We need a small four-wheel unmanned ground vehicle chassis for university labs and field robotics groups. They put their own sensors and computers on top and drive it over grass, gravel and wet paths, and at the moment they lose months building a base first. We expect to make 200 a year. It has to carry 10 kg, do 2 m/s on the flat, turn on the spot, climb a 25 degree slope and get over a 60 mm kerb, loaded. It should clear a 50 mm stone anywhere between the wheels. Size the running gear for 3 g with the payload on, and aim for two hours of mixed driving on a charge.

It travels in a case with room for 700 mm long, 650 mm wide and 310 mm high, and two people lift it, so keep it under 30 kg without payload. Customers must be able to fix plates and brackets on top with M3 or M4 screws, in positions they choose, without drilling anything. Give them 50 W at 24 V nominal and a CAN connection up there. Commands come over CAN or from a radio hand control. A stop button on the body must cut the drive but leave the electronics running. Rain and splashes are normal; nobody will drive it through a pond. A worn tyre should be a bench job with hand tools.

We have our own machine shop and assembly benches, with printers in plastic and resin. Around us there are sheet metal and welding firms, foundries, plastic and rubber moulders, an extruder, finishers, spring makers and board assemblers, plus the usual catalogue suppliers.

---

**1. Turn the brief into wheel loads**

The pieces chosen below add up to 26.3 kg. With 10 kg on top that is 356 N, or 89 N a wheel and 267 N at 3 g. The torque each wheel needs:

- 25 degree slope: 356 × sin 25° / 4 × 0.085 m = 3.2 N m.
- Turning on the spot, grip 0.8: about 0.69 × 0.8 × 89 N × 0.085 m = 4.2 N m.
- 60 mm kerb: about 8 N m at the rear wheels, for a moment. They climb last and then carry about two thirds of the weight.

**2. Steer by skidding, on a nearly square footprint**

Steered wheels can't turn the vehicle on the spot without a steering drive at each corner. Running the two sides at different speeds needs no extra parts.

Skidding favours a short wheelbase. The case would allow 530 mm, but that raises turning torque by about 8%. I take 450 mm, against a track of 468 mm.

Tyres are 170 mm across. From a standstill with all wheels pulling, the rear pair then needs a grip of about 1.0 on a 60 mm kerb. A 150 mm tyre would need about 1.1.

**3. Put the motor in the wheel**

Gearmotors in the body would need jointed, sliding shafts to wheels that move 44 mm. A direct-drive hub motor needs neither shafts nor gears. The chosen one gives 5 N m at 225 rpm, which is 2.0 m/s, and 12 N m peak. That covers slope and turning continuously, and the kerb briefly.

The price is about 2.7 kg of unsprung wheel, and no friction brake.

**4. Keep four tyres down and upright**

Rigid axles would lift a wheel on rough ground. A single swing arm would tilt the tyre by its full 19 degrees of travel. Two parallel arms, both 142 mm long and 70 mm apart at each end, keep it upright. The track grows by 15 mm a side instead, which scrubs the tyres a little.

The spring is 6.4 N/mm. It gives 35 N at the wheel at full droop and about 115 N when the rubber buffer touches, at 16 degrees. The full 3 g travel uses 25.5 mm of the damper's 35 mm stroke.

**5. Hold toe without a third link**

Peak drive force is 12 / 0.085 = 141 N, acting 64.5 mm outside the upright's pivots. It tries to toe the wheel with 9.1 N m. Two ball joints would need a toe link as well. Hinges in arms 71.8 mm wide need none.

Arms and uprights are 6061, with steel pins of 6 mm inside and 8 mm outside in flanged plastic bushes.

**6. Carry the wheel on a fixed hollow axle**

The axle is 420 stainless. At the upright's face its shank is 15 mm with two flats and a 9 mm bore. There, 267 N × 54.5 mm gives about 51 MPa in bending. A 25 N m nut adds about 80 MPa of tension.

Two sealed 6003 bearings carry the wheel. The inner one is clamped. The outer one slides against a wave washer, so the outer cover draws off by hand and the tyre comes off over the rim. A lip seal runs on a separate hardened sleeve. The tyre is airless, so it can't puncture.

**7. Keep the arms' point loads off the sheet metal**

Arms bolted to a folded tub would load thin walls at small points. Instead, each end has a short spine of milled plates on a 12 mm bulkhead. Two wheels at 3 g give 534 N × 45 mm = 24 N m at its face. The spine screws are 70 mm apart in height, so the pull is 343 N over two M5 screws.

Tub and deck are 2 mm 5052 sheet. The tub holds the battery and drivers and, with the stringers above it, ties the two ends together. The deck is 390 mm wide and leaves about 17 mm sideways to the tyres.

**8. Let customers bolt on anywhere**

A field of tapped holes fixes the positions and lets water in. A frame of slotted rails, 360 × 259 mm, takes M3 and M4 slot nuts along its sides.

Under each long rail a 40 × 12 mm stringer spans 336 mm. Half the payload at 3 g, 147 N at mid-span, gives about 14 MPa. The battery hatch lies inside the frame, with its screw heads 2 mm below the rail tops.

**9. Store, brake and stop**

The pack is 25.2 V and 12.8 Ah, or 322 Wh. Two hours allow an average of 160 W, of which the payload may take 50 W.

One two-channel driver serves each axle. Ideal diodes keep braking current out of the cells, so each driver burns it in a 100 W resistor under a stringer. On a long 25 degree descent, 200 W / 150 N allows about 1.3 m/s before counting losses. Whether the closed body can shed that heat beside the battery has to be worked out.

The stop button opens both drive relays and leaves the controller on. A black head would be easily missed in an emergency, so it is red and the control panel round it yellow, as ISO 13850 asks.

The payload socket has 3 A and the CAN pair. In the tub's wall, below the deck, it would send the payload's lead up round the deck's edge. So it sits in the deck, outside the right rail, with its flange bedded on sealant and a cap against rain from above.

**10. Bring the leads out of a moving wheel**

Leads of 4.5 and 3.5 mm pass through the axle's bore. They hang in one free bow to a sealed plug at the spine, so a corner comes off without opening the body. A sponge seal closes round the leads behind the sockets. The body's other leads stay inside the tub, deck and end caps.

**Making, at 200 a year**

- Deck, hatch, tub, tray, strap, spine floors, dust rings: laser-cut, folded where needed. The three large sheets need their blanks brushed to break the edges.
- Bulkheads, stringers, spine plates, towers, arms, uprights, rail corners: milled from 6061, with pocket corners rounded for the cutter. The uprights' flatted holes are broached.
- Rims, covers, hub caps, stator carriers: turned aluminium.
- Axles, pins, seal sleeves: turned 420, ground at the fits.
- End caps: milled ABS, as 200 of each don't justify a mould. One dowel hole is slotted, so the cap can grow with heat.
- Control panel: printed PA12, dyed yellow.
- Rails: sawn 6063 profile, drilled.
- Springs: wound steel wire. Circuit boards: FR4, etched and soldered. Pads, gasket and window seals: cut foam.
- Tyres: compression-moulded rubber; 800 a year carry a mould.
- Bought: stators and magnet rings, dampers, bearings, seals, bushes, drivers, battery, resistors, connectors, display, buttons.

**Assembly**

1. Build the motors, corners and spine ends on the bench.
2. Screw both ends to the tub, and the stringers between them.
3. Slide the arms on their pins and fit the end plates.
4. Fit uprights, shocks and towers, then plug the motors in.
5. Fit drivers, battery tray, control board and rear cap.
6. Slide the deck on from the front, then fit the front cap and rails.
7. Lower the battery in, strap it and close the hatch.

For service, battery, drivers and board come out through a 176 × 296 mm opening. A tyre needs six cover screws out and fresh sealant under the cover.

**Check against the brief**

- Length 700: met, 620 mm.
- Width 650: met, 544 mm at full droop and 575 mm at full bump.
- Height 310: met, 276 mm.
- Mass 30 kg: met so far, 26.3 kg; the wheel brakes still to come must stay under 3.7 kg.
- 2 m/s: met at the motor's rated speed on 24 V; to be tested with the pack nearly flat, at 21 V.
- Turning on the spot and 25 degrees: met on torque, 4.2 and 3.2 N m against 5. The slope also takes a grip of tan 25° = 0.47, to be tested on wet grass.
- 60 mm kerb: torque is there, 8 N m against 12. From a standstill missed at a grip of 0.8, as the rear wheels need near 1; with a short run-up: to be tested. No rubber can be counted on for a grip of 1 on a wet kerb, so I ask the buyer whether a run-up will do.
- 50 mm stone: met, 58 mm under the uprights and 76 mm under the spine at full bump. Between the tyres only the inner hub covers hang lower, within 3 mm of the tyres' sides.
- 3 g: the axle's 131 MPa is low against about 345 for even annealed 420, and the stringers' 14 MPa against 240 for 6061-T6. Arms, pins and the shocks' lower eye screws, each held by one leg only, have yet to be worked out; the buffer's force is to be tested.
- M3 and M4 fixing: met along the rails, anywhere but over their ten screws. A bracket inside the frame needs a slotted bar across, which isn't in the model yet.
- Payload supply 50 W: met, 3 A × 21 V = 63 W with the pack nearly flat.
- Supply and CAN on top: met, by the socket in the deck, 30 mm outside the right rail. Its seal against rain from above is to be tested.
- CAN and radio control: wired, by the payload socket's CAN pair and a 2.4 GHz receiver; the controller's software is to be tested.
- Stop that leaves the electronics on: met, as it opens only the two drive relays.
- Tyre change with hand tools: met for access; the pull needed to get the stretched tyre off the rim is to be tested.
- Two hours, rain: to be tested.

A weak spot that could hurt someone and must change:

- With the drive cut, the vehicle creeps downhill, at an estimated 0.1 m/s on 15 degrees. It must be chocked until every wheel has a spring-applied brake that closes when the drive is cut and holds at least the 3.2 N m of a 25 degree slope. Its room and mass have to be worked out.

Weak spots I accept:

- Braking energy is lost as heat.
- A payload plate over the hatch must come off to change the battery, though charging is from the side.
- A payload plate that overhangs the right rail by more than 20 mm can cover the payload socket.

To do next. The model that follows has no wheel brakes yet, and all four points hold up its release:

1. Work out the wheel brakes.
2. Get the buyer's answer on the kerb.
3. Work out the arms, pins and eye screws at 3 g, and the braking heat.
4. Add the slotted bar across the payload frame.

design.py (build123d, millimetres) builds the pieces and their assembly, and ends with product, the parts list, where each made piece names the folder of its shop programs. Its other words: bodies: what moves as one, the first standing still; joins: how the copies of a body hold; joints: a tree, each at 0 in the pose drawn; stops: copies that meet at the end of a range; loops: pins that close a linkage; rolls: how it runs on the floor; springs: their two ends; cables: drawn only; order: each copy with the way it comes from, and how far; show: about six seconds of the product at work; along: threaded on before the wire is fixed; bends: pressed aside as the other moves; carries: the load of its use; yearly: how many are made in a year; spec: the ratings, loads, sizes and flows of such a product; drives: what moves each axis; tools: tool points with their payload. Part 1 of 3:

FILE: design.py
"""Skid-steer UGV chassis: four hub motors on double wishbones under a folded white deck.

x is to the vehicle's right, y forward, z up from the floor. Pieces of the two ends are drawn for the
front, and pieces of the corners for the right side; the others are the same pieces turned half round.
"""

import functools
import math

from build123d import *


UP = (Align.CENTER, Align.CENTER, Align.MIN)
DOWN = (Align.CENTER, Align.CENTER, Align.MAX)

# Threads, clearance holes and counterbores
PITCH = {2.5: 0.45, 3: 0.5, 4: 0.7, 5: 0.8, 6: 1, 15: 1}
CLEAR = {2.5: 2.9, 3: 3.4, 4: 4.5, 5: 5.5}
CBORE = {4: (8, 4), 5: (10, 5)}  # diameter, depth
CSINK_M3 = 6.8
RUN_OUT = 3  # pitches drilled beyond a blind thread
LEAD = 0.5  # lead-in chamfers
INSERT_D, INSERT_L = 4, 4  # M3 heat-set insert
DOWEL_TIGHT, DOWEL_PLAY = 0.02, 0.05  # a dowel is pressed into one piece and slides into the others

WHEELBASE = 450
TYRE_R = 85
PIVOT_X = 45  # inner pivots, from the middle
LOWER_Z = 134  # lower inner pivot
PIVOT_GAP = 70  # lower to upper pivot, inside and outside
ARM_L = 142
ARM_DROP = 68
BUMP = 19  # degrees of arm travel under 3 g with the payload, 44 at the wheel; the buffer touches at 16
WHEEL_OUT = 64.5  # outer pivots to the middle of the tyre
WHEEL_TURN = (14, 51, 46, 84)
AXLE_Y = WHEELBASE / 2
UPPER_Z = LOWER_Z + PIVOT_GAP
DROOP = math.degrees(math.asin(ARM_DROP / ARM_L))
UPRIGHT_X = PIVOT_X + ARM_L * math.cos(math.radians(DROOP))
AXLE_UP = TYRE_R - (LOWER_Z - ARM_DROP)  # axle above the lower outer pivot

# Deck, hatch and tub
SHEET = 2
BEND_R = 2
EDGE_BREAK = 0.3  # the cut edges of the three large sheets are brushed before folding
DECK_Z = 266
BODY_X = 195
KNEE_Z = 221  # where the skirt folds inward; also the top of the spine and the underside of the caps
FACET = 39  # the skirt's 45 degree facet, across and down
RETURN_X = 128
SKIRT_Y = 182
NOSE_X, NOSE_Y, NOSE_R = 86, 290, 12
LIP_X, LIP_W = 73, 4  # the front cap's lip, flush with the deck
DECK_GAP = 0.4  # round the lip and the control panel
OPENING, OPENING_R = (176, 296), 8  # under the hatch; battery, drivers and board come out by it
HATCH_X, HATCH_Y, HATCH_T, HATCH_LIP = 110, 162, 2, 8
GASKET_W, GASKET_T, GASKET_SQUEEZED, GASKET_OFF = 5, 3, 2, 0.5  # round the opening, so far from its edge
SPACER_D, SPACER_HOLE, SPACER_KNURL = 9, 6, 0.2  # clinched under the hatch, to stop it on the deck
HATCH_SCREW = (98, 148)
SIDE_SCREW_X = 181
NOSE_SCREW = (80, 274)
PANEL_SCREW = (51, 210)
FACET_SCREW_DOWN, FACET_HOLE = 9, 3.8  # along the facet from the knee; the hole allows for two folds
FITTING_DOWN, FITTING_Y, FITTING_HOLE = 28, -130, 20
TUB_X, TUB_Z, TUB_FACET = 125, 125, 28
TUB_EAR_Z, TUB_TOP_Z = 180, 196  # the wall's top at the bulkheads and between them
TUB_SCREWS_X = (-82, -50, 50, 82)
TUB_DRAIN = (86, 162)
PAYLOAD_X, PAYLOAD_Y, PAYLOAD_HOLE = 160, -40, 16  # in the deck, outside the right rail
UNDER_Z = DECK_Z - SHEET
SKIRT_Z = KNEE_Z - FACET
FLOOR_Z = TUB_Z + SHEET

# Bulkheads and stringers
BULK_Y, BULK_T = 180, 12  # outer face, thickness
BULK_PLAY, BULK_LEAD = 0.6, 1  # off the walls and facets of deck and tub, and the chamfer that leads them on
BULK_POCKET = (88, 138, 194, 250)  # from x, to x, from z, to z
WEB = 2  # left under pockets, to take a grommet
WINDOW = (40, 18, 169)  # cable window: wide, high, z
WINDOW_R, WINDOW_LAP = 6.5, 4  # its corners, and how far its seal laps over the edge
WINDOW_SEAL_T, WINDOW_SEAL_SQUEEZED, WINDOW_SEAL_TIGHT = 6, 4, 0.5  # the last is all round, in its recess
LANE_X, LANE_GRIP = 10, (3.5, 7)  # the motor leads' way along the spine, and the slot in the seal that grips each pair
GROMMET_HOLE, GROMMET_BORE, GROMMET_OD, GROMMET_FLANGE = 16, 8, 21, 2  # split, so that plugs pass the hole; it grips the leads
CAP_GROMMET = (115, 238)  # x, z
DOWEL_D, DOWEL_L, DOWEL_AT = 5, 16, (165, 251)
CAP_BOLT, CAP_BOLT_HOLE = (145, 209), 5.5  # x, z of the M4 under a cap's chin; the hole lets the cap grow with heat
STRINGER_X, STRINGER_W, STRINGER_T = 110, 40, 12
STRINGER_BOLTS_X = (98, 112)
BULK_MID_Y = BULK_Y - BULK_T / 2
BULK_IN_Y = BULK_Y - BULK_T
STRINGER_Z = UNDER_Z - STRINGER_T / 2

# Payload frame
RAIL_X, RAIL_Y = 121.5, 172  # centre lines
RAIL_W, RAIL_H, RAIL_FLOOR = 16, 10, 3
SLOT_W, SLOT_INSIDE, SLOT_LIP = 6, 11, 1.6  # T-slot for M3 and M4 drop-in hammer nuts
CORNER_LEG, CORNER_CHAMFER = 12, 7  # legs from the crossing of the centre lines
SCUPPER_W, SCUPPER_H = 5, 2  # under the end of each leg, to let rain out of the frame
LONG_RAIL_SCREWS = (-135, 0, 135)
SHORT_RAIL_SCREWS = (-85, 85)

# Spine ends
PLATE_T = 8
SIDE_X, SIDE_T, SIDE_L = 30, 10, 74  # side plates: centre line, thickness, length
SPINE_Z, SPINE_TOP_Z = 122, KNEE_Z - 0.5
SPINE_DOWEL_D, SPINE_DOWEL_IN, SPINE_DOWEL_OUT = 4, 8, 4  # lengths in the side, and in the bulkhead or end plate
MOTOR_SOCKET_Z, MOTOR_SOCKET_D, MOTOR_SOCKET_HOLE = 155, 16, 16.2
EAR_X, EAR_H, EAR_SLOPE = 53, 11, 8  # ears round the pivots
SIDE_POCKET = (42, 52)  # long, high
NOTCH_R = 2.5
FLOOR_SCREW_Y = 12
TOWER_W, TOWER_T = 30, 10
TOWER_SCREW_Y = 7.5
TOWER_FORK, TOWER_PLAY = 24, 0.05  # the cheeks' length, and what the eye's screw draws them in
TOWER_RELIEF = (50, 76, 2)  # room for the upper arm with the buffer squeezed: from x, to x, deep
NECK_X = SIDE_X + SIDE_T / 2
END_Y = AXLE_Y + SIDE_L / 2

# Arms, uprights and pins
ARM_W, ARM_T, ARM_EDGE = 71.8, 12, 0.8
FORK_W = 46  # between the legs; also the width of the windows
ARM_ROOT = 11  # the legs stand free from the pivot to here
ARM_CORNER_R = 6.5
UPPER_WINDOW, UPPER_FORK = (28, 104), 119
LOWER_WINDOW, LOWER_FORK = (28, 67), 82
SHOCK_AT = 116  # along the lower arm
UPRIGHT_T, UPRIGHT_W = 20, 43.8
ARM_BUSH, UPRIGHT_BUSH = (6, 8, 8, 12), (8, 10, 10, 15)  # bore, outside, length, flange
BUSH_T, BUSH_TIGHT = 1, 0.06
PIN_PLAY, PIN_TIGHT, PIN_CHAMFER, PIN_THREAD = 0.04, 0.03, 0.2, 10
PIN_SEAT, PIN_FLOOR = 4, 1.5  # the end plate's seat for an inner pin, and the floor that the pin's screw clamps
PIN_SCREW_PLAY = 0.2  # in the holes of the pins' screws
PIN_D, OUTER_PIN_D = ARM_BUSH[0], UPRIGHT_BUSH[0]
INNER_PIN_L, OUTER_PIN_L = PLATE_T + SIDE_L + PIN_SEAT, FORK_W - PIN_PLAY

# Shock; lengths run from the upper eye
SHOCK_TOP_X = 90
BALL_D, BALL_W, EYE_R, EYE_W = 10, 12, 6.5, 6
SHOCK_CAP_D, SHOCK_CAP = 22, (12, 21)
SHOCK_D, SHOCK_GUIDE, SHOCK_END = 18, 66, 74
ROD_D, PISTON_D, PISTON_T = 5, 14, 6
COLLAR = (27, 34)
SPRING_OD, SPRING_WIRE, SPRING_COILS, SPRING_FREE = 25, 2.8, 9, 97  # 6.4 N/mm; a wheel bears 115 N before the buffer touches
SEAT_UP, SEAT_SPIGOT = 26, 6  # the spring's lower end above the lower eye
BUFFER_D, BUFFER_L, BUFFER_TIGHT = 12, 20, 0.4
DAMPER_STROKE = 35  # more than the 31.5 at which the buffer is squeezed to half
SHOCK_TILT, SHOCK_SWING, SHOCK_TWIST = 1.7, 12.2, 2  # degrees that the damper moves on its upper ball
SHOCK_TOP_Z = KNEE_Z - EYE_R - 1
SHOCK_LEAN = (FORK_W - BALL_W) / 2  # the lower eye is bolted to the leg that is nearer the vehicle's end


def lower_eye(lift):
    """The shock's lower eye, x and z, with the arm lifted by so many degrees."""
    angle = math.radians(DROOP - lift)
    return PIVOT_X + SHOCK_AT * math.cos(angle), LOWER_Z - SHOCK_AT * math.sin(angle)


def shock_length(lift):
    x, z = lower_eye(lift)
    return math.hypot(x - SHOCK_TOP_X, SHOCK_LEAN, z - SHOCK_TOP_Z)


SHOCK_L = shock_length(0)
STROKE = SHOCK_L - shock_length(BUMP)
SPRING_L = SHOCK_L - SEAT_UP - COLLAR[1]

# End caps
CAP_FLOOR, CAP_WALL = 6, 6
CHIN_H, CHIN_LAND = 8, 4  # the bevelled rim under the ribs, which carries on the facet of the skirt
DOWEL_SLOT = 2  # one dowel has so much room along x, for the cap to grow with heat
CAP_OPEN_X = 140  # half width of the hollow
CAP_BLOCK = (70, 265)  # the solid nose corner begins at this x and y
CAP_CORNER_R = 6.5
LUG_W, LUG_T, LUG_R, LUG_Z = 20, 8, 3, 202  # two hang behind the chin, so that a driver reaches their screws from outside
CAP_WASHER = (4.3, 12, 1)  # ISO 7093; 14 MPa on the lug at 1 N m
GROOVES, GROOVE_PITCH, GROOVE_W, GROOVE_DEEP, GROOVE_TOP_Z = 7, 5.5, 1.5, 1.2, 260.5
LIGHT_SLOT = (142, 20, 247)  # wide, high, z
LIGHT_SLOT_R = 3.5
LIGHT_BAR = (146, 12, 32)
LIGHT_SCREW_X = 80
RECEIVER, RECEIVER_AT = (47, 26, 15), (-50, 215)
CAP_X = BODY_X - SHEET - BEND_R
CAP_FLOOR_Z, CHIN_Z = KNEE_Z + CAP_FLOOR, KNEE_Z - CHIN_H

# Control panel; each outline is (half width, y where it widens no more, half width in front, y in front)
PANEL_TOP, PANEL_UNDER = (60, 228, 34, 201), (49, 238, 33, 221.5)
RECESS_TOP, RECESS_FLOOR = (57.5, 229.5, 33, 204.5), (47.5, 238, 32, 222)
RECESS_Z, PANEL_WALL = 252, 2.5
PANEL_RIM = 1.2  # upright edge within the deck's thickness, where the sloping wall would run out to a feather
WELL_X, WELL_Y, WELL_SLOPE = 22, (241, 275), 25  # the stop button's well falls toward the rear
GUARD_X, GUARD_T, GUARD_H, GUARD_L = 15, 2.5, 3, 18  # low, so that fingers get at the latched button's flanks
SILL_W, SILL_SEAM = 5, (1, 0.5)  # the strip along the recess's open end, and the seam beside it: wide, deep
POST_D = 9
DRAIN_D, DRAIN_Y = 4, 272.5  # lets rain out of the well and the cap
PRINT_PLAY = 0.2
DISPLAY, DISPLAY_BEZEL, DISPLAY_DOWN = (42, 11), 1, 13  # window, rim, distance down the sloping wall
STOP_DOWN, STOP_HOLE, STOP_HEAD, STOP_RISE, STOP_DEEP = 14, 16.4, 22, 12, 17  # the first is measured down the slope

# Wheel; lengths run outward from the middle of the tyre
TYRE_HALF = 22.5
TYRE_CROWN, TYRE_SHOULDER = ((81, TYRE_HALF), (84.4, 8.7), (TYRE_R, 1.3)), 5
TYRE_WALL_R = 76.5  # side wall within, tread beyond
TYRE_STRETCH = 1  # on the radius
RIB_D, RIB_DEEP, RIB_AT = 6, 2, 5  # a rib in each pitch of the tyre keys it to the rim; the last is in degrees
CELLS, CELL_R, CELL_D = 36, 72.5, 7
PORE_D, PORE_DEEP, PORE_OFF = 1.8, 3.5, 2.6
TREAD_PITCHES, TREAD_DEEP, TREAD_LINE = 18, 1, 1.2
TREAD_WAVES = ((4, 7.5), (10, 14))  # each wavy groove swings between these two lengths
SIPES, SIPE_AT, SIPE_L = (1.8, 4.8), 15.5, 5
RIM_R, RIM_BORE, RIM_HALF = 63.5, 112, 16
RIM_STEP_BORE = 110  # the shoulder that the magnet ring stops on
COVER_R, COVER_T, COVER_SCREW_R, COVER_SCREWS = 66, 3, 60, 6
SPIGOT_L, SPIGOT_PLAY, COVER_ROOM_R = 2.5, 0.1, 49.5
STEP_R, STEP_EDGE = 52.5, 4
OUTER_STEP, INNER_STEP = 35, 25
OUTER_ROOM = (22.5, 32, 35)  # floor, floor under the step, from this radius on
INNER_ROOM = 22.5
RECESS_R, RECESS_DEEP = 31.5, 7.5
HUB_R, HUB_END, HUB_FLANGE, HUB_SCREW_R = 21.5, 38, 2.5, 27
DIMPLE_R, DIMPLE_BALL, DIMPLE_DEEP = 8.75, 6, 2
BOSS_END, DUST_T, DUST_SCREW_R = 42, 1.5, 18.7
BEARING = (17, 35, 10)  # 6003, sealed, with C3 play for its tight seats
BEARING_SEAT_D = BEARING[1] - 0.02  # N7, with retaining compound: the outer rings turn, in aluminium that gets warm
JOURNAL_D, SLIDING_D = BEARING[0] + 0.005, BEARING[0] - 0.01  # k5 inside; g6 outside, so that the outer cover draws off by hand
WAVE_WASHER = (17.2, 22, 0.8)  # presses the sliding ring outward with 100 N
BEARING_RING_D, BEARING_STOP_D = 22.8, 30
OUTER_BEARING, INNER_BEARING = 14, -33
SEAL = (22, 32, 7)
SLEEVE_CONE, SLEEVE_EDGE, SLEEVE_PLAY = (19.6, 2.6), 0.3, 0.05  # DIN 3760 lead-in at 25 degrees: small end, length
RELIEF = (2, 0.3)  # undercut at the axle's collar: wide, deep
RING_HALF, RING_T, MAGNET_T, POLES = 13, 3, 2.5, 30
STATOR_R, YOKE_R, STATOR_BORE, STACK_HALF, SLOTS = 50, 34, 60, 12, 27
COIL_R, COIL_END = (35, 44), 16.5
CARRIER_RIM_R, CARRIER_END, CARRIER_HUB = 23, -17.5, (-6, 10)
CARRIER_HOLES, CARRIER_HOLE_R, CARRIER_HOLE_D = 6, 19.5, 6
STATOR_PIN = (3, 8, 1.4)  # clocks the stator to the Hall board: across, long, standing out of the carrier
SHANK_D, SHANK_FLATS, SHANK_PLAY, SHANK_THREAD = 15, 13, 0.03, 9  # in a flatted hole of the upright
SHANK_FREE, SHANK_CONE = 1.5, 2  # the shank and its flats run on past the upright, to a cone that leads bearing and sleeve on
AXLE_NUT = (25, 21, 5, 4, 2)  # KM2: outside, face, thickness, slots wide and deep
SEAT_D, AXLE_BORE, AXLE_MOUTH_R = 22, 9, 1
AXLE_COLLAR_D = 26
PHASE_D, SENSOR_D, POTTING_L = 4.5, 3.5, 10  # the motor's two leads, and the seal round them
BEND_GUARD = (11, 9.5, 5)  # across at the axle's mouth and at its tip, deep in the bore
BEND_GUARD_R, BEND_GUARD_TURN, BEND_GUARD_LEAN = 17, 60, 45  # it turns the leads so many degrees upward, leaning away from the shock
MOTOR_PLUG = (12, 26, 10)  # across, long, deep in its socket; it passes the upright and the nut
LEAD_SLOT = (9, 15, -14.5)  # wide, long, middle
LEAD_NOTCH_Z = -8  # floor of the notch in the carrier
KEY = (6, 14, 3.5, 2.8)  # DIN 6885: wide, long, deep in the shaft, deep in the hub
ENCODER_D, ENCODER_T, ENCODER_NECK, ENCODER_GAP = 16, 4, 6, 1  # the outer bearing passes over it
HALL_R, HALL_SPAN, HALL_SCREW_R, HALL_SCREW_AT = (14.5, 48.5), 110, 26.5, 40
LATCH, LATCH_PLAY, LATCH_IN = (1.5, 4, 3.2), 0.1, 1  # TO-92S: thick, wide, long; so far inside the stack's end
LATCH_LEG, LATCH_PITCH, LATCH_HOLE, LATCH_PAD_R = 0.4, 1.27, 0.75, 46.8
LATCH_ANGLES = [180 + k * 3 * 360 / SLOTS for k in (-1, 0, 1)]  # every third slot: 120 electrical degrees apart
HALL_PLUGS = ((-18.3, -4), (-18.3, 5.5))  # to the driver and to the encoder
RIM_THREAD, DUST_THREAD, HALL_THREAD = 10, 5.5, 8
PCB_T = 1.6
FLANGE_Z = RIM_HALF + COVER_T
HUB_Z = OUTER_STEP - RECESS_DEEP
SEAT_FLOOR = OUTER_BEARING + BEARING[2]
AXLE_END = SEAT_FLOOR + 0.5
UPRIGHT_FACE = UPRIGHT_T / 2 - WHEEL_OUT
AXLE_START = UPRIGHT_FACE - UPRIGHT_T - AXLE_NUT[2] - 1
MAGNET_Z = AXLE_END + ENCODER_T + ENCODER_GAP

# Electrics
BATTERY = (140, 124, 75)
PAD, PAD_X, PAD_SQUEEZED = (25, 66, 4), 52.5, 2.8  # two under and two over the pack, near the strap's legs, and one at each end
TRAY_H, TRAY_PAD_Z, TRAY_GAP = 35, 19, 3.5  # the end stops, the middle of their pads, and the room that these have
STRAP_W, STRAP_T, STRAP_FOOT, STRAP_STUD = 70, 1.5, 15, (80.5, 22)
DRIVER, DRIVER_Y, DRIVER_STUD = (150, 97, 31), 117.5, (70, 38)
RESISTOR, RESISTOR_TAB, RESISTOR_SCREW_Y = (40, 135, 20), (30, 165, 2), 76  # a brake resistor under each stringer
BOARD, BOARD_R, BOARD_Z, BOARD_SCREW, STANDOFF_L = (170, 76), 3, 222, (79, 32), 8
POST_THREAD = 7  # the standoffs' holes are blind, so that the front bulkhead's unused ones let no spray in
PLUGS = {  # the control board's sockets, from its middle
    "battery": (-56, 28), "front drive": (-58, -30), "rear drive": (-24, -30), "charge": (-20, 29),
    "switch": (14, 30), "stop": (26, 30), "display": (38, 30), "light": (50, 30), "receiver": (64, 30),
    "rear can": (52, -30), "front can": (66, -30), "payload": (32, -29.5)}
SOCKET_H = 6  # where a lead leaves its plug, above the board


# Outlines are lists of (x, y, corner radius), which the programs cut too.

def both_sides(half):
    """An outline from its +x half, given from the bottom up."""
    return [*half, *[(-x, y, r) for x, y, r in reversed(half)]]


def box_outline(x0, x1, y0, y1, r=0):
    return [(x0, y0, r), (x1, y0, r), (x1, y1, r), (x0, y1, r)]


def outline(points, plane=Plane.XY):
    with BuildSketch(plane) as sketch:
        with BuildLine():
            Polyline(*[p[:2] for p in points], close=True)
        make_face()
        for radius in {p[2] for p in points} - {0}:
            fillet([v for v in sketch.vertices() if any(r == radius and math.dist((v.X, v.Y), (x, y)) < 1e-4 for x, y, r in points)], radius)
    return sketch.sketch


def turned(points):
    """A half section of (radius, z, corner radius), to be revolved about z."""
    return outline([(*p, 0)[:3] for p in points], Plane.XZ)


def folded(line, thickness, radius):
    """The section of a folded sheet in the XZ plane. The metal lies to the left of the line of (x, z)."""
    ways = [math.atan2(b[1] - a[1], b[0] - a[0]) for a, b in zip(line, line[1:])]
    near, far = [], []
    for (x, z), before, after in zip(line, [ways[0], *ways], [*ways, ways[-1]]):
        turn = (after - before + math.pi) % (2 * math.pi) - math.pi
        reach, way = thickness / math.cos(turn / 2), before + turn / 2
        radii = (0, 0) if abs(turn) < 1e-6 else (radius + thickness, radius) if turn > 0 else (radius, radius + thickness)
        near.append((x, z, radii[0]))
        far.append((x - reach * math.sin(way), z + reach * math.cos(way), radii[1]))
    return outline(near + far[::-1], Plane.XZ)


def cut_edges(sheet, thickness):
    """Where the cut meets the two faces of a sheet."""
    def across(edge):
        return math.isclose(edge.length, thickness, abs_tol=1e-4)

    return [edge for face in sheet.faces() if any(map(across, face.edges())) for edge in face.edges() if not across(edge)]


def at(point, normal):
    """A place on a face, with z out of the metal."""
    return Plane(origin=point, z_dir=normal).location


def drill(places, d, depth):
    with Locations(*places):
        Cylinder(d / 2, depth, align=DOWN, mode=Mode.SUBTRACT)


def tap(places, d, depth):
    drill(places, d, depth)
    drill(places, d - PITCH[d], depth + RUN_OUT * PITCH[d])


def lead_in(places, d):
    with Locations(*places):
        Cone(d / 2 - LEAD, d / 2 + LEAD, 2 * LEAD, align=DOWN, mode=Mode.SUBTRACT)


def mouths(x, half):
    """The two ends of a bore along y."""
    return [at((x, s * half, 0), (0, s, 0)) for s in (1, -1)]


def under(points):
    return [at((x, y, 0), (0, 0, -1)) for x, y in points]


def ring_of(radius, count, start=0):
    return [(radius * math.cos(a), radius * math.sin(a)) for a in (math.radians(start + 360 * k / count) for k in range(count))]


def four(x, y):
    return [(sx * x, sy * y) for sy in (1, -1) for sx in (1, -1)]


def on(z, points):
    return [(x, y, z) for x, y in points]


# Body

DECK_SECTION = [(RETURN_X, SKIRT_Z), (BODY_X - FACET, SKIRT_Z), (BODY_X, KNEE_Z), (BODY_X, DECK_Z)]
DECK_SECTION += [(-x, z) for x, z in reversed(DECK_SECTION)]
DECK_FRONT = [(CAP_X, SKIRT_Y, 0), (NOSE_X, NOSE_Y, NOSE_R), (LIP_X + DECK_GAP, NOSE_Y, 0), (LIP_X + DECK_GAP, NOSE_Y - LIP_W - DECK_GAP, 0)]
DECK_REAR = [(PANEL_TOP[2] + DECK_GAP / 2, DECK_GAP - PANEL_TOP[3], 1), (PANEL_TOP[0] + DECK_GAP, DECK_GAP / 2 - PANEL_TOP[1], 1),
             (PANEL_TOP[0] + DECK_GAP, -NOSE_Y, 1), (NOSE_X, -NOSE_Y, NOSE_R), (CAP_X, -SKIRT_Y, 0)]
DECK_SCREWS = [*four(SIDE_SCREW_X, BULK_MID_Y), *four(*NOSE_SCREW), *four(*PANEL_SCREW)[2:]]
RAIL_SCREWS = [*[(s * RAIL_X, y) for s in (1, -1) for y in LONG_RAIL_SCREWS], *[(x, s * RAIL_Y) for s in (1, -1) for x in SHORT_RAIL_SCREWS], *four(RAIL_X, RAIL_Y)]


def facet_point(side, down, y, inward=0):
    """A point on the skirt's facet, or so far behind it."""
    return side * (BODY_X - (down + inward) * math.sqrt(0.5)), y, KNEE_Z - (down - inward) * math.sqrt(0.5)


def on_facet(side, down, y):
    return Plane(origin=facet_point(side, down, y), x_dir=(0, 1, 0), z_dir=(side, 0, -1)).location


FACET_SCREWS = [on_facet(sx, FACET_SCREW_DOWN, sy * BULK_MID_Y) for sx, sy in four(1, 1)]
PAYLOAD_AT = Pos(PAYLOAD_X, PAYLOAD_Y, DECK_Z)


def make_deck():
    with BuildPart() as top:
        extrude(outline(both_sides(DECK_REAR + DECK_FRONT), Plane.XY.offset(UNDER_Z)), SHEET, dir=(0, 0, 1))
        chamfer(cut_edges(top, SHEET), EDGE_BREAK)
    with BuildPart() as deck:
        extrude(folded(DECK_SECTION, SHEET, BEND_R), SKIRT_Y, both=True)
        chamfer(cut_edges(deck, SHEET), EDGE_BREAK)
        add(top)
        with BuildSketch(Plane.XY.offset(UNDER_Z)):
            RectangleRounded(*OPENING, OPENING_R)
        extrude(amount=SHEET, mode=Mode.SUBTRACT)
        chamfer(deck.edges(Select.LAST).filter_by(Plane.XY), EDGE_BREAK)
        drill(on(DECK_Z, DECK_SCREWS + RAIL_SCREWS), CLEAR[3], SHEET)
        drill(FACET_SCREWS, FACET_HOLE, SHEET + 1)
        drill(on(DECK_Z, four(*HATCH_SCREW)), CLEAR[4], SHEET)
        drill([on_facet(side, FITTING_DOWN, FITTING_Y) for side in (1, -1)], FITTING_HOLE, SHEET + 1)
        drill([PAYLOAD_AT], PAYLOAD_HOLE, SHEET)
    return deck.part


HATCH_SECTION = [(-HATCH_X, HATCH_LIP), (-HATCH_X, 0), (HATCH_X, 0), (HATCH_X, HATCH_LIP)]


def make_hatch():
    with BuildPart() as hatch:
        extrude(folded(HATCH_SECTION, HATCH_T, HATCH_T), HATCH_Y, both=True)
        chamfer(cut_edges(hatch, HATCH_T), EDGE_BREAK)
        drill(on(HATCH_T, four(*HATCH_SCREW)), SPACER_HOLE, HATCH_T)
    return hatch.part


def round_opening(by):
    """The deck's opening, so much larger all round."""
    x, y = (size / 2 + by for size in OPENING)
    return box_outline(-x, x, -y, y, OPENING_R + by)


GASKET_INSIDE, GASKET_OUTSIDE = round_opening(GASKET_OFF), round_opening(GASKET_OFF + GASKET_W)


def make_hatch_gasket():
    """Soft closed-cell EPDM sponge, self-adhesive, drawn before the hatch squeezes it by a third"""
    with BuildPart() as gasket:
        extrude(outline(GASKET_OUTSIDE) - outline(GASKET_INSIDE), GASKET_T)
    return gasket.part


TUB_SECTION = [(TUB_X - TUB_FACET, TUB_Z), (TUB_X, TUB_Z + TUB_FACET), (TUB_X, TUB_TOP_Z)]
TUB_SECTION = [(-x, z) for x, z in reversed(TUB_SECTION)] + TUB_SECTION
TUB_EAR_Y = BULK_IN_Y - 0.5
TUB_SCREWS = [(x, s * BULK_MID_Y) for s in (1, -1) for x in TUB_SCREWS_X]
DRIVER_STUDS = [(x, s * DRIVER_Y + y) for s in (1, -1) for x, y in four(*DRIVER_STUD)]
STUDS = DRIVER_STUDS + four(*STRAP_STUD)


def make_tub():
    with BuildPart() as tub:
        extrude(folded(TUB_SECTION, SHEET, BEND_R), BULK_Y, both=True)
        with Locations(*[(0, s * (TUB_EAR_Y + BULK_T), TUB_EAR_Z) for s in (1, -1)]):
            Box(2 * TUB_X, 2 * BULK_T, TUB_TOP_Z - TUB_EAR_Z, align=UP, mode=Mode.SUBTRACT)
        chamfer(cut_edges(tub, SHEET), EDGE_BREAK)
        drill(on(FLOOR_Z, TUB_SCREWS), CLEAR[4], SHEET)
        drill(on(FLOOR_Z, STUDS), 4, SHEET)  # for M4 clinch studs
        drill(on(FLOOR_Z, four(*TUB_DRAIN)), DRAIN_D, SHEET)
    return tub.part


BULK_IN = SHEET + BULK_PLAY
FACET_IN = BULK_IN * math.tan(math.radians(22.5))  # how far a 45 degree corner moves along the sheet, so far inside it
BULK_OUTLINE = both_sides([
    (TUB_X - TUB_FACET - FACET_IN - BULK_PLAY, FLOOR_Z, 3), (TUB_X - BULK_IN, TUB_Z + TUB_FACET + FACET_IN, 3),
    (TUB_X - BULK_IN, SKIRT_Z + BULK_IN, 4.5), (BODY_X - FACET - FACET_IN, SKIRT_Z + BULK_IN, 3),
    (BODY_X - BULK_IN, KNEE_Z + FACET_IN, 3), (BODY_X - BULK_IN, UNDER_Z, 3)])
BULK_POCKETS = [box_outline(*sorted((s * BULK_POCKET[0], s * BULK_POCKET[1])), *BULK_POCKET[2:], 8.5) for s in (1, -1)]
WINDOW_OUTLINE, WINDOW_RECESS = (box_outline(-WINDOW[0] / 2 - by, WINDOW[0] / 2 + by, WINDOW[2] - WINDOW[1] / 2 - by, WINDOW[2] + WINDOW[1] / 2 + by, WINDOW_R + by)
                                 for by in (0, WINDOW_LAP))
SPINE_BOLTS = [(s * SIDE_X, z) for z in (LOWER_Z, UPPER_Z) for s in (1, -1)]
PIVOTS = [(s * PIVOT_X, z) for z in (LOWER_Z, UPPER_Z) for s in (1, -1)]
STRINGER_BOLTS = [(s * x, STRINGER_Z) for s in (1, -1) for x in STRINGER_BOLTS_X]
DOWELS = [(s * DOWEL_AT[0], DOWEL_AT[1]) for s in (1, -1)]
CAP_BOLTS = [(s * CAP_BOLT[0], CAP_BOLT[1]) for s in (1, -1)]
SPINE_DOWELS = [(s * SIDE_X, WINDOW[2]) for s in (1, -1)]
DOWEL_SEAT, SPINE_DOWEL_HOLE = DOWEL_D - DOWEL_TIGHT, SPINE_DOWEL_D + DOWEL_PLAY
BOARD_HOLES = [(x * BOARD_SCREW[0], y * BOARD_SCREW[1]) for y in (1, -1) for x in (-1, 0, 1)]
BOARD_POSTS = [(x, BOARD_Z + y) for x, y in BOARD_HOLES]
BULK_EDGE_THREADS = [  # size, depth, mouth, way out of the metal
    *[(3, 10, (s * x, UNDER_Z, BULK_Y - y), (0, 1, 0)) for s in (1, -1) for x, y in ((SIDE_SCREW_X, BULK_MID_Y), (RAIL_X, RAIL_Y), (SHORT_RAIL_SCREWS[1], RAIL_Y))],
    *[(3, 10, (x, z, BULK_T / 2), (s, -1, 0)) for s in (1, -1) for x, _, z in [facet_point(s, FACET_SCREW_DOWN, 0, BULK_IN)]],
    *[(4, 10, (x, FLOOR_Z, BULK_T / 2), (0, -1, 0)) for x in TUB_SCREWS_X]]


def make_bulkhead():
    """Lies on its outer face; y is the height above the floor."""
    with BuildPart() as bulkhead:
        extrude(outline(BULK_OUTLINE), BULK_T)
        chamfer(bulkhead.edges().filter_by(Plane.XY), BULK_LEAD)
        for pocket in BULK_POCKETS:
            extrude(outline(pocket, Plane.XY.offset(WEB)), BULK_T, mode=Mode.SUBTRACT)
        extrude(outline(WINDOW_OUTLINE), BULK_T, mode=Mode.SUBTRACT)
        extrude(outline(WINDOW_RECESS), WINDOW_SEAL_SQUEEZED, mode=Mode.SUBTRACT)
        drill(on(BULK_T, [CAP_GROMMET]), GROMMET_HOLE, BULK_T)
        drill(on(BULK_T, SPINE_BOLTS + STRINGER_BOLTS), CLEAR[5], BULK_T)
        drill(on(BULK_T, SPINE_BOLTS), *CBORE[5])
        drill(on(BULK_T, DOWELS), DOWEL_SEAT, BULK_T)
        lead_in(under(DOWELS), DOWEL_SEAT)
        drill(on(BULK_T, SPINE_DOWELS), SPINE_DOWEL_HOLE, BULK_T)
        lead_in(under(SPINE_DOWELS), SPINE_DOWEL_HOLE)
        drill(on(BULK_T, CAP_BOLTS), 4, BULK_T)
        tap(on(BULK_T, BOARD_POSTS), 3, POST_THREAD)
        for d, depth, mouth, way in BULK_EDGE_THREADS:
            tap([at(mouth, way)], d, depth)
    return bulkhead.part


def window_seal_outline():
    over, (wide, long) = WINDOW_LAP + WINDOW_SEAL_TIGHT, LANE_GRIP
    x, y, near, far, r = WINDOW[0] / 2 + over, WINDOW[1] / 2 + over, LANE_X - wide / 2, LANE_X + wide / 2, wide / 2 - 0.25
    return both_sides([(near, 0, 0), (near, long / 2, r), (far, long / 2, r), (far, 0, 0), (x, 0, 0), (x, y, WINDOW_R + over)])


def make_window_seal():
    """Two halves of closed-cell EPDM sponge close round the motor leads and shut the electrics bay off from the spine.
    Self-adhesive, drawn before the root plate squeezes it by a third"""
    with BuildPart() as seal:
        extrude(outline(window_seal_outline()), WINDOW_SEAL_T)
    return seal.part


STRINGER_RAIL_HOLES = [(RAIL_X - STRINGER_X, y) for y in LONG_RAIL_SCREWS]
STRINGER_HATCH_HOLES = [(HATCH_SCREW[0] - STRINGER_X, s * HATCH_SCREW[1]) for s in (1, -1)]
RESISTOR_HOLES = [(0, s * RESISTOR_SCREW_Y) for s in (1, -1)]
STRINGER_END_THREADS = [(5, 10, (x - STRINGER_X, s * BULK_IN_Y, -STRINGER_T / 2), (0, s, 0)) for s in (1, -1) for x in STRINGER_BOLTS_X]


def make_stringer():
    """Carries a long rail and the hatch from bulkhead to bulkhead, and cools a brake resistor"""
    with BuildPart() as stringer:
        Box(STRINGER_W, 2 * BULK_IN_Y, STRINGER_T, align=DOWN)
        drill(on(0, STRINGER_RAIL_HOLES), 3, STRINGER_T)
        drill(on(0, STRINGER_HATCH_HOLES + RESISTOR_HOLES), 4, STRINGER_T)
        for d, depth, mouth, way in STRINGER_END_THREADS:
            tap([at(mouth, way)], d, depth)
    return stringer.part


RAIL_SECTION = both_sides([(RAIL_W / 2, 0, 0.5), (RAIL_W / 2, RAIL_H, 1), (SLOT_W / 2, RAIL_H, 0.5), (SLOT_W / 2, RAIL_H - SLOT_LIP, 0.5),
                           (SLOT_INSIDE / 2, RAIL_H - SLOT_LIP, 0.5), (SLOT_INSIDE / 2, RAIL_FLOOR, 0.5)])
LONG_RAIL_L, SHORT_RAIL_L = 2 * (RAIL_Y - CORNER_LEG), 2 * (RAIL_X - CORNER_LEG)


def rail(length, screws):
    with BuildPart() as piece:
        extrude(outline(RAIL_SECTION, Plane.YZ), length / 2, both=True)
        drill([(x, 0, RAIL_FLOOR) for x in screws], CLEAR[3], RAIL_FLOOR)
    return piece.part


def make_long_rail():
    return rail(LONG_RAIL_L, LONG_RAIL_SCREWS)


def make_short_rail():
    return rail(SHORT_RAIL_L, SHORT_RAIL_SCREWS)


CORNER_OUTLINE = [(-CORNER_LEG, -RAIL_W / 2, 0), (-RAIL_W / 2, -RAIL_W / 2, 2.5), (-RAIL_W / 2, -CORNER_LEG, 0), (RAIL_W / 2, -CORNER_LEG, 0),
                  (RAIL_W / 2, RAIL_W / 2 - CORNER_CHAMFER, 2), (RAIL_W / 2 - CORNER_CHAMFER, RAIL_W / 2, 2), (-CORNER_LEG, RAIL_W / 2, 0)]
CORNER_SLOT = [(-CORNER_LEG - SLOT_W, 0), (0, 0), (0, -CORNER_LEG - SLOT_W)]


def make_rail_corner():
    with BuildPart() as corner:
        extrude(outline(CORNER_OUTLINE), RAIL_H)
        with BuildSketch(Plane.XY.offset(RAIL_FLOOR)):
            for end in CORNER_SLOT[::2]:
                SlotCenterPoint((end[0] / 2, end[1] / 2), end, SLOT_W)
        extrude(amount=RAIL_H, mode=Mode.SUBTRACT)
        with BuildSketch():
            with Locations((-CORNER_LEG, -CORNER_LEG)):
                Rectangle(2 * SCUPPER_W, 4 * RAIL_W)
                Rectangle(4 * RAIL_W, 2 * SCUPPER_W)
        extrude(amount=SCUPPER_H, mode=Mode.SUBTRACT)
        drill([(0, 0, RAIL_FLOOR)], CLEAR[3], RAIL_FLOOR)
    return corner.part


# End caps and control panel

CAP_SLOPE = (NOSE_Y - SKIRT_Y) / (CAP_X - NOSE_X)


def cap_side(y, inward=0):
    """x of a cap's slanted face at y, or of a line so far inside it."""
    return CAP_X - (y - SKIRT_Y + inward * math.hypot(1, CAP_SLOPE)) / CAP_SLOPE


def cap_faces(inward=0):
    """A line along the cap's three ribbed faces, run on past the bulkhead."""
    back = BULK_Y - 10
    return both_sides([(cap_side(back, inward), back, 0), (cap_side(NOSE_Y - inward, inward), NOSE_Y - inward, NOSE_R - inward)])


def cap_hollow(nose):
    """The room in a cap, open toward the bulkhead; nose is how it goes on from the solid corner."""
    bend = SKIRT_Y + (cap_side(SKIRT_Y, CAP_WALL) - CAP_OPEN_X) * CAP_SLOPE
    return both_sides([(CAP_OPEN_X, BULK_Y - 15, CAP_CORNER_R), (CAP_OPEN_X, bend, CAP_CORNER_R), (cap_side(CAP_BLOCK[1], CAP_WALL), CAP_BLOCK[1], CAP_CORNER_R), *nose])


CAP_OUTLINE = both_sides([(CAP_X, BULK_Y, 0), (CAP_X, SKIRT_Y, 0), (NOSE_X, NOSE_Y, NOSE_R)])
GROOVE_HEIGHTS = [GROOVE_TOP_Z - k * GROOVE_PITCH for k in range(GROOVES)]
FRONT_HOLLOW = cap_hollow([])
REAR_HOLLOW = cap_hollow([(*CAP_BLOCK, 2), (CAP_BLOCK[0], NOSE_Y - CAP_WALL, CAP_CORNER_R)])
LIP_OUTLINE = box_outline(-LIP_X, LIP_X, NOSE_Y - LIP_W, NOSE_Y)
LIGHT_SLOT_OUTLINE = box_outline(-LIGHT_SLOT[0] / 2, LIGHT_SLOT[0] / 2, LIGHT_SLOT[2] - LIGHT_SLOT[1] / 2, LIGHT_SLOT[2] + LIGHT_SLOT[1] / 2, LIGHT_SLOT_R)
LIGHT_Y = CAP_BLOCK[1] - LIGHT_BAR[1] / 2
LIGHT_SCREWS = [(s * LIGHT_SCREW_X, LIGHT_Y) for s in (1, -1)]
NOSE_SCREWS, PANEL_SCREWS = four(*NOSE_SCREW)[:2], four(*PANEL_SCREW)[:2]
PANEL_Z = RECESS_Z - PANEL_WALL
PANEL_NOTCH = both_sides([(PANEL_UNDER[0] + 2 * DECK_GAP, PANEL_Z, NOTCH_R), (2 * PANEL_TOP[0] - PANEL_UNDER[0], 2 * DECK_Z - PANEL_Z, NOTCH_R)])
DOWEL_HOLE = DOWEL_D + 0.1
INSERT_HOLE = 10  # deep, as are the dowels' holes
CHIN_INSIDE = both_sides([(cap_side(BULK_Y - 25, CHIN_H + CHIN_LAND), BULK_Y - 25, 0),
                          (cap_side(NOSE_Y - CHIN_H - CHIN_LAND, CHIN_H + CHIN_LAND), NOSE_Y - CHIN_H - CHIN_LAND, 10)])
NOSE = Plane.XZ.offset(-NOSE_Y)
LUGS = [[(x - LUG_W / 2, BULK_Y, 0), (x + LUG_W / 2, BULK_Y, 0), (x + LUG_W / 2, BULK_Y + LUG_T, LUG_R), (x - LUG_W / 2, BULK_Y + LUG_T, LUG_R)] for x, _ in CAP_BOLTS]


def cap(hollow):
    with BuildPart() as piece:
        extrude(outline(cap_faces(), Plane.XY.offset(CHIN_Z)), UNDER_Z - CHIN_Z)
        chamfer(piece.edges().group_by(Axis.Z)[0].filter_by(lambda edge: edge.center().Y > BULK_Y), CHIN_H)
        extrude(outline(CHIN_INSIDE, Plane.XY.offset(CHIN_Z)), CHIN_H, mode=Mode.SUBTRACT)
        for z in GROOVE_HEIGHTS:
            plane = Plane.XY.offset(z - GROOVE_W / 2)
            extrude(outline(cap_faces(-1), plane) - outline(cap_faces(GROOVE_DEEP), plane), GROOVE_W, mode=Mode.SUBTRACT)
        with Locations((0, BULK_Y, CHIN_Z)):
            Box(2 * CAP_X, NOSE_Y, DECK_Z, align=(Align.CENTER, Align.MIN, Align.MIN), mode=Mode.INTERSECT)
        extrude(outline(hollow, Plane.XY.offset(CAP_FLOOR_Z)), UNDER_Z - CAP_FLOOR_Z, mode=Mode.SUBTRACT)
        for lug in LUGS:
            extrude(outline(lug, Plane.XY.offset(LUG_Z)), KNEE_Z - LUG_Z)
        drill([at((x, BULK_Y, z), (0, -1, 0)) for x, z in CAP_BOLTS], CAP_BOLT_HOLE, LUG_T)
        drill(on(UNDER_Z, NOSE_SCREWS), INSERT_D, INSERT_HOLE)
        with BuildSketch(Plane.XZ.offset(-BULK_Y)):
            with Locations(DOWELS[0]):
                Circle(DOWEL_HOLE / 2)
            with Locations(DOWELS[1]):
                SlotCenterToCenter(DOWEL_SLOT, DOWEL_HOLE)
        extrude(amount=-INSERT_HOLE, mode=Mode.SUBTRACT)
    return piece.part


def make_front_cap():
    with BuildPart() as piece:
        add(cap(FRONT_HOLLOW))
        extrude(outline(LIP_OUTLINE, Plane.XY.offset(UNDER_Z)), SHEET)
        extrude(outline(LIGHT_SLOT_OUTLINE, NOSE), NOSE_Y - CAP_BLOCK[1], dir=(0, -1, 0), mode=Mode.SUBTRACT)
        drill(on(CAP_FLOOR_Z, LIGHT_SCREWS), INSERT_D, CAP_FLOOR)
    return piece.part


def make_rear_cap():
    with BuildPart() as piece:
        add(cap(REAR_HOLLOW))
        extrude(outline(PANEL_NOTCH, NOSE), CAP_WALL, dir=(0, -1, 0), mode=Mode.SUBTRACT)
        with Locations(*[at((x, y, KNEE_Z), (0, 0, -1)) for x, y in PANEL_SCREWS]):
            CounterSinkHole(CLEAR[3] / 2, CSINK_M3 / 2, CAP_FLOOR, 90)
        drill([(0, DRAIN_Y, CAP_FLOOR_Z)], DRAIN_D, CAP_FLOOR)
    return piece.part


def panel_plan(sizes, z):
    wide, bend, front_wide, front = sizes
    return outline(both_sides([(front_wide, front, 2), (wide, bend, 2), (wide, NOSE_Y, 0)]), Plane.XY.offset(z))


WALL_SLOPE = math.atan2(DECK_Z - RECESS_Z, RECESS_FLOOR[3] - RECESS_TOP[3])
DISPLAY_AT = Plane(origin=(0, RECESS_TOP[3] + DISPLAY_DOWN * math.cos(WALL_SLOPE), DECK_Z - DISPLAY_DOWN * math.sin(WALL_SLOPE)),
                   x_dir=(-1, 0, 0), z_dir=(0, math.sin(WALL_SLOPE), math.cos(WALL_SLOPE))).location
WELL_AT = Pos(0, WELL_Y[0], RECESS_Z) * Rot(-WELL_SLOPE, 0, 0)  # on the well's floor, with y down the slope
WELL_Z = RECESS_Z - (WELL_Y[1] - WELL_Y[0]) * math.tan(math.radians(WELL_SLOPE))
STOP_SEAT = WELL_AT * Pos(0, STOP_DOWN, 0)


def well(grown):
    """The stop button's well, or its outside."""
    drop = grown / math.cos(math.radians(WELL_SLOPE)) + grown * math.tan(math.radians(WELL_SLOPE))
    start = WELL_Y[0] - grown / math.sin(math.radians(WELL_SLOPE))
    with BuildPart() as wedge:
        extrude(outline([(start, RECESS_Z, 0), (WELL_Y[1] + grown, WELL_Z - drop, 0), (WELL_Y[1] + grown, RECESS_Z, 0)], Plane.YZ), WELL_X + grown, both=True)
    return wedge.part

def make_control_panel():
    recess = loft([panel_plan(RECESS_FLOOR, RECESS_Z), panel_plan(RECESS_TOP, DECK_Z)], ruled=True)
    with BuildPart() as panel:
        loft([panel_plan(PANEL_UNDER, PANEL_Z), panel_plan(PANEL_TOP, DECK_Z)], ruled=True)
        extrude(panel_plan(PANEL_TOP, DECK_Z), PANEL_RIM, dir=(0, 0, -1))
        add(well(PANEL_WALL))
        with Locations(*on(CAP_FLOOR_Z, PANEL_SCREWS)):  # posts
            Cylinder(POST_D / 2, UNDER_Z - CAP_FLOOR_Z, align=UP)
        with BuildSketch(Plane.XY.offset(PANEL_Z)):  # webs that tie them to the wall
            for x, y in PANEL_SCREWS:
                with Locations((x - math.copysign(POST_D, x), y + POST_D)):
                    SlotCenterToCenter(2 * math.sqrt(2) * POST_D, 2 * PANEL_WALL, rotation=-math.copysign(45, x))
        extrude(amount=UNDER_Z - PANEL_Z)
        add([recess, well(0)], mode=Mode.SUBTRACT)
        with Locations((0, NOSE_Y - SILL_W, RECESS_Z)):
            Box(2 * RECESS_FLOOR[0] - 1, *SILL_SEAM, align=DOWN, mode=Mode.SUBTRACT)
        guard = [(-GUARD_L / 2 - 3, -1, 0), (GUARD_L / 2 + 6, -1, 0), (GUARD_L / 2, GUARD_H, 2), (-GUARD_L / 2, GUARD_H, 2)]
        for side in (1, -1):
            extrude(outline(guard, Plane(STOP_SEAT * Plane.YZ.offset(side * GUARD_X).location)), GUARD_T / 2, both=True)
        drill([STOP_SEAT], STOP_HOLE, PANEL_WALL + 1)
        with Locations(DISPLAY_AT):
            Box(DISPLAY[0] + PRINT_PLAY, DISPLAY[1] + PRINT_PLAY, 4 * PANEL_WALL, mode=Mode.SUBTRACT)
        drill([(0, DRAIN_Y, RECESS_Z)], DRAIN_D, RECESS_Z - CAP_FLOOR_Z)
        drill(on(UNDER_Z, PANEL_SCREWS) + [at((x, y, CAP_FLOOR_Z), (0, 0, -1)) for x, y in PANEL_SCREWS], INSERT_D, INSERT_HOLE)
    return panel.part


# Spine ends

PLATE_OUTLINE = both_sides([(EAR_X, SPINE_Z, 9), (EAR_X, LOWER_Z + EAR_H, 3), (NECK_X, LOWER_Z + EAR_H + EAR_SLOPE, 5.5),
                            (NECK_X, UPPER_Z - EAR_H - EAR_SLOPE, 5.5), (EAR_X, UPPER_Z - EAR_H, 3), (EAR_X, SPINE_TOP_Z, 3)])


PIN_HEAD_DEEP, END_DOWEL_DEEP = PLATE_T - PIN_SEAT - PIN_FLOOR, SPINE_DOWEL_OUT + 0.5


def pivot_plate():
    """y is the height above the floor; the face at z = 0 lies on the spine's sides."""
    with BuildPart() as plate:
        extrude(outline(PLATE_OUTLINE), PLATE_T)
        drill(on(PLATE_T, SPINE_BOLTS), CLEAR[5], PLATE_T)
        lead_in(under(PIVOTS), PIN_D)
        lead_in(under(SPINE_DOWELS), SPINE_DOWEL_HOLE)
    return plate.part


def make_end_plate():
    with BuildPart() as plate:
        add(pivot_plate())
        drill(on(PLATE_T, SPINE_BOLTS), *CBORE[5])
        drill(on(PLATE_T, PIVOTS), CBORE[4][0], PIN_HEAD_DEEP)
        drill(on(PLATE_T, PIVOTS), 4 + PIN_SCREW_PLAY, PLATE_T)
        drill(under(PIVOTS), PIN_D, PIN_SEAT)
        drill(under(SPINE_DOWELS), SPINE_DOWEL_HOLE, END_DOWEL_DEEP)
    return plate.part


def make_root_plate():
    with BuildPart() as plate:
        add(pivot_plate())
        drill(on(PLATE_T, PIVOTS), PIN_D, PLATE_T)
        drill(on(PLATE_T, SPINE_DOWELS), SPINE_DOWEL_HOLE, PLATE_T)
        extrude(outline(WINDOW_OUTLINE), PLATE_T, mode=Mode.SUBTRACT)
    return plate.part


SIDE_Z, TOWER_Z = SPINE_Z + SHEET, SHOCK_TOP_Z - TOWER_T / 2
SIDE_OUTLINE = both_sides([(SIDE_L / 2, SIDE_Z, 0), (SIDE_L / 2, SPINE_TOP_Z, 0), (TOWER_W / 2 + NOTCH_R, SPINE_TOP_Z, 0), (TOWER_W / 2 + NOTCH_R, TOWER_Z, NOTCH_R)])
SIDE_POCKET_OUTLINE = box_outline(-SIDE_POCKET[0] / 2, SIDE_POCKET[0] / 2, WINDOW[2] - SIDE_POCKET[1] / 2 - 3, WINDOW[2] + SIDE_POCKET[1] / 2 - 3, 6.5)
SIDE_THREADS = [*[(5, 11, (s * SIDE_L / 2, z, SIDE_T / 2), (s, 0, 0)) for s in (1, -1) for z in (LOWER_Z, UPPER_Z)],
                *[(4, 12, (s * TOWER_SCREW_Y, TOWER_Z, SIDE_T / 2), (0, 1, 0)) for s in (1, -1)],
                *[(3, 8, (s * FLOOR_SCREW_Y, SIDE_Z, SIDE_T / 2), (0, -1, 0)) for s in (1, -1)]]
SIDE_DOWELS = [((s * SIDE_L / 2, WINDOW[2], SIDE_T / 2), (s, 0, 0)) for s in (1, -1)]
SIDE_DOWEL_SEAT = (SPINE_DOWEL_D - DOWEL_TIGHT, SPINE_DOWEL_IN + 2)


def make_spine_side():
    """Lies on its outer face; y is the height above the floor."""
    with BuildPart() as side:
        extrude(outline(SIDE_OUTLINE), SIDE_T)
        extrude(outline(SIDE_POCKET_OUTLINE, Plane.XY.offset(WEB)), SIDE_T, mode=Mode.SUBTRACT)
        drill([(0, MOTOR_SOCKET_Z, WEB)], MOTOR_SOCKET_HOLE, WEB)
        drill([at(*seat) for seat in SIDE_DOWELS], *SIDE_DOWEL_SEAT)
        for d, depth, mouth, way in SIDE_THREADS:
            tap([at(mouth, way)], d, depth)
    return side.part


FLOOR_OUTLINE = box_outline(-NECK_X, NECK_X, 0.3 - SIDE_L / 2, SIDE_L / 2 - 0.3, 1)
FLOOR_SCREWS = four(SIDE_X, FLOOR_SCREW_Y)


def make_spine_floor():
    """Closes the spine's end from below, and lets out the spray that gets in past the tower"""
    with BuildPart() as floor:
        extrude(outline(FLOOR_OUTLINE), SHEET)
        drill(on(SHEET, FLOOR_SCREWS), CLEAR[3], SHEET)
        drill([(0, 0, SHEET)], DRAIN_D, SHEET)
    return floor.part


TOWER_END = SHOCK_TOP_X + TOWER_T / 2
TOWER_FORK_X, CHEEK_Y = SHOCK_TOP_X - TOWER_FORK, (BALL_W + TOWER_PLAY) / 2
TOWER_OUTLINE = both_sides([(TOWER_END, -TOWER_W / 2, 0), (TOWER_END, -CHEEK_Y, 0), (TOWER_FORK_X, -CHEEK_Y, 4.5),
                            (TOWER_FORK_X, CHEEK_Y, 4.5), (TOWER_END, CHEEK_Y, 0), (TOWER_END, TOWER_W / 2, 0)])
TOWER_SCREWS = four(SIDE_X, TOWER_SCREW_Y)
TOWER_RELIEFS = [sorted((s * TOWER_RELIEF[0], s * TOWER_RELIEF[1])) for s in (1, -1)]


def make_shock_tower():
    """A bar across the spine with a fork for each shock"""
    with BuildPart() as tower:
        extrude(outline(TOWER_OUTLINE, Plane.XY.offset(-TOWER_T / 2)), TOWER_T)
        for span in TOWER_RELIEFS:
            extrude(outline(box_outline(*span, -TOWER_W, TOWER_W), Plane.XY.offset(-TOWER_T / 2)), TOWER_RELIEF[2], mode=Mode.SUBTRACT)
        drill(on(TOWER_T / 2, TOWER_SCREWS), CLEAR[4], TOWER_T)
        drill(on(TOWER_T / 2, TOWER_SCREWS), *CBORE[4])
        eyes = [mouths(s * SHOCK_TOP_X, TOWER_W / 2)[0] for s in (1, -1)]
        drill(eyes, CLEAR[5], TOWER_W / 2)
        drill(eyes, 5, TOWER_W)
    return tower.part


# Suspension

def arm_outline(fork):
    start, end, leg, edge = -ARM_T / 2, ARM_L + ARM_T / 2, FORK_W / 2, ARM_W / 2
    half = [(start, -leg, 0), (start, -edge, 0), (end, -edge, 0), (end, -leg, 0), (fork, -leg, ARM_CORNER_R)]
    return [(ARM_ROOT, -leg, ARM_CORNER_R), *half, *[(x, -y, r) for x, y, r in reversed(half)], (ARM_ROOT, leg, ARM_CORNER_R)]


def arm_window(span):
    return box_outline(*span, -FORK_W / 2, FORK_W / 2, ARM_CORNER_R)


def arm(window, fork):
    """The inner pivot is the y axis."""
    with BuildPart() as piece:
        extrude(outline(arm_outline(fork)) - outline(arm_window(window)), ARM_T / 2, both=True)
        chamfer(piece.edges().filter_by(Plane.XY), ARM_EDGE)
        with BuildSketch(Plane.XZ):
            with Locations((ARM_L / 2, 0)):
                SlotCenterToCenter(ARM_L, ARM_T + 0.02)
        extrude(amount=ARM_W, both=True, mode=Mode.INTERSECT)
        drill(mouths(0, ARM_W / 2), ARM_BUSH[1], ARM_W / 2)
        lead_in(mouths(0, ARM_W / 2), ARM_BUSH[1])
        drill(mouths(ARM_L, ARM_W / 2), 5 + PIN_SCREW_PLAY, ARM_W / 2)
    return piece.part


def make_upper_arm():
    return arm(UPPER_WINDOW, UPPER_FORK)


def make_lower_arm():
    with BuildPart() as piece:
        add(arm(LOWER_WINDOW, LOWER_FORK))
        drill(mouths(SHOCK_AT, ARM_W / 2), CLEAR[5], ARM_W / 2)  # both legs, so that it fits every corner
    return piece.part


UPRIGHT_PIVOTS = [(0, -AXLE_UP), (0, PIVOT_GAP - AXLE_UP)]
UPRIGHT_OUTLINE = box_outline(-UPRIGHT_T / 2, UPRIGHT_T / 2, -AXLE_UP - 8, PIVOT_GAP - AXLE_UP + 8, 8)


def make_upright():
    """The axle's bore is the x axis, y is up, and the pivots run along z."""
    with BuildPart() as upright:
        extrude(outline(UPRIGHT_OUTLINE), UPRIGHT_W / 2, both=True)
        drill(on(UPRIGHT_W / 2, UPRIGHT_PIVOTS), UPRIGHT_BUSH[1], UPRIGHT_W)
        drill([(0, 0, UPRIGHT_W / 2)], 6, UPRIGHT_W)  # M6 for the set screws, which take up the play of the flats
        lead_in([at((x, y, s * UPRIGHT_W / 2), (0, 0, s)) for x, y in UPRIGHT_PIVOTS for s in (1, -1)], UPRIGHT_BUSH[1])
        with BuildSketch(Plane.YZ):
            Circle(SHANK_D / 2)
            Rectangle(SHANK_D, SHANK_FLATS, mode=Mode.INTERSECT)
        extrude(amount=UPRIGHT_T / 2, both=True, mode=Mode.SUBTRACT)
        lead_in([at((UPRIGHT_T / 2, 0, 0), (1, 0, 0))], SHANK_D)
    return upright.part


def make_inner_pin():
    """Its thicker foot is pressed into the root plate, flush with the back; a screw clamps its tip in the end plate"""
    foot, r = (PIN_D + PIN_TIGHT) / 2, (PIN_D - PIN_PLAY) / 2
    with BuildPart() as pin:
        revolve(turned([(0, 0), (foot - LEAD, 0), (foot, LEAD), (foot, PLATE_T), (r, PLATE_T), (r, INNER_PIN_L - PIN_CHAMFER),
                        (r - PIN_CHAMFER, INNER_PIN_L), (0, INNER_PIN_L)]), Axis.Z)
        tap([(0, 0, INNER_PIN_L)], 4, PIN_THREAD)
    return pin.part


def make_outer_pin():
    """Lies in the upright's bushes; a screw through each leg of the arm clamps the leg to its end"""
    with BuildPart() as pin:
        Cylinder((OUTER_PIN_D - PIN_PLAY) / 2, OUTER_PIN_L)
        chamfer(pin.edges().filter_by(GeomType.CIRCLE), PIN_CHAMFER)
        tap([at((0, 0, s * OUTER_PIN_L / 2), (0, 0, s)) for s in (1, -1)], 5, PIN_THREAD)
    return pin.part


def make_spring():
    with BuildPart() as spring:
        Cylinder(SPRING_OD / 2, SPRING_L, align=UP)
        Cylinder(SPRING_OD / 2 - SPRING_WIRE, SPRING_L, align=UP, mode=Mode.SUBTRACT)
    return spring.part


# The bought damper. Its body hangs down from the upper eye; its rod stands up from the lower one.

def eye():
    with BuildPart() as ring:
        Cylinder(EYE_R, EYE_W, rotation=(90, 0, 0))
    return ring.part


def make_damper_body():
    top, bottom = SHOCK_CAP
    with BuildPart() as body:
        revolve(turned([(0, -5.5), (2.7, -5.5), (2.7, -top + 4), (SHOCK_CAP_D / 2, -top, 1.5), (SHOCK_CAP_D / 2, -bottom), (SHOCK_D / 2, -bottom),
                        (SHOCK_D / 2, 4 - SHOCK_END), (SHOCK_D / 2 - 2, -SHOCK_END), (ROD_D / 2 + 0.05, -SHOCK_END), (ROD_D / 2 + 0.05, -SHOCK_GUIDE),
                        (PISTON_D / 2 + 0.05, -SHOCK_GUIDE), (PISTON_D / 2 + 0.05, -bottom), (0, -bottom)]), Axis.Z)
        add(eye())
        Sphere(BALL_D / 2 + 0.03, rotation=(90, 0, 0), mode=Mode.SUBTRACT)
    return body.part
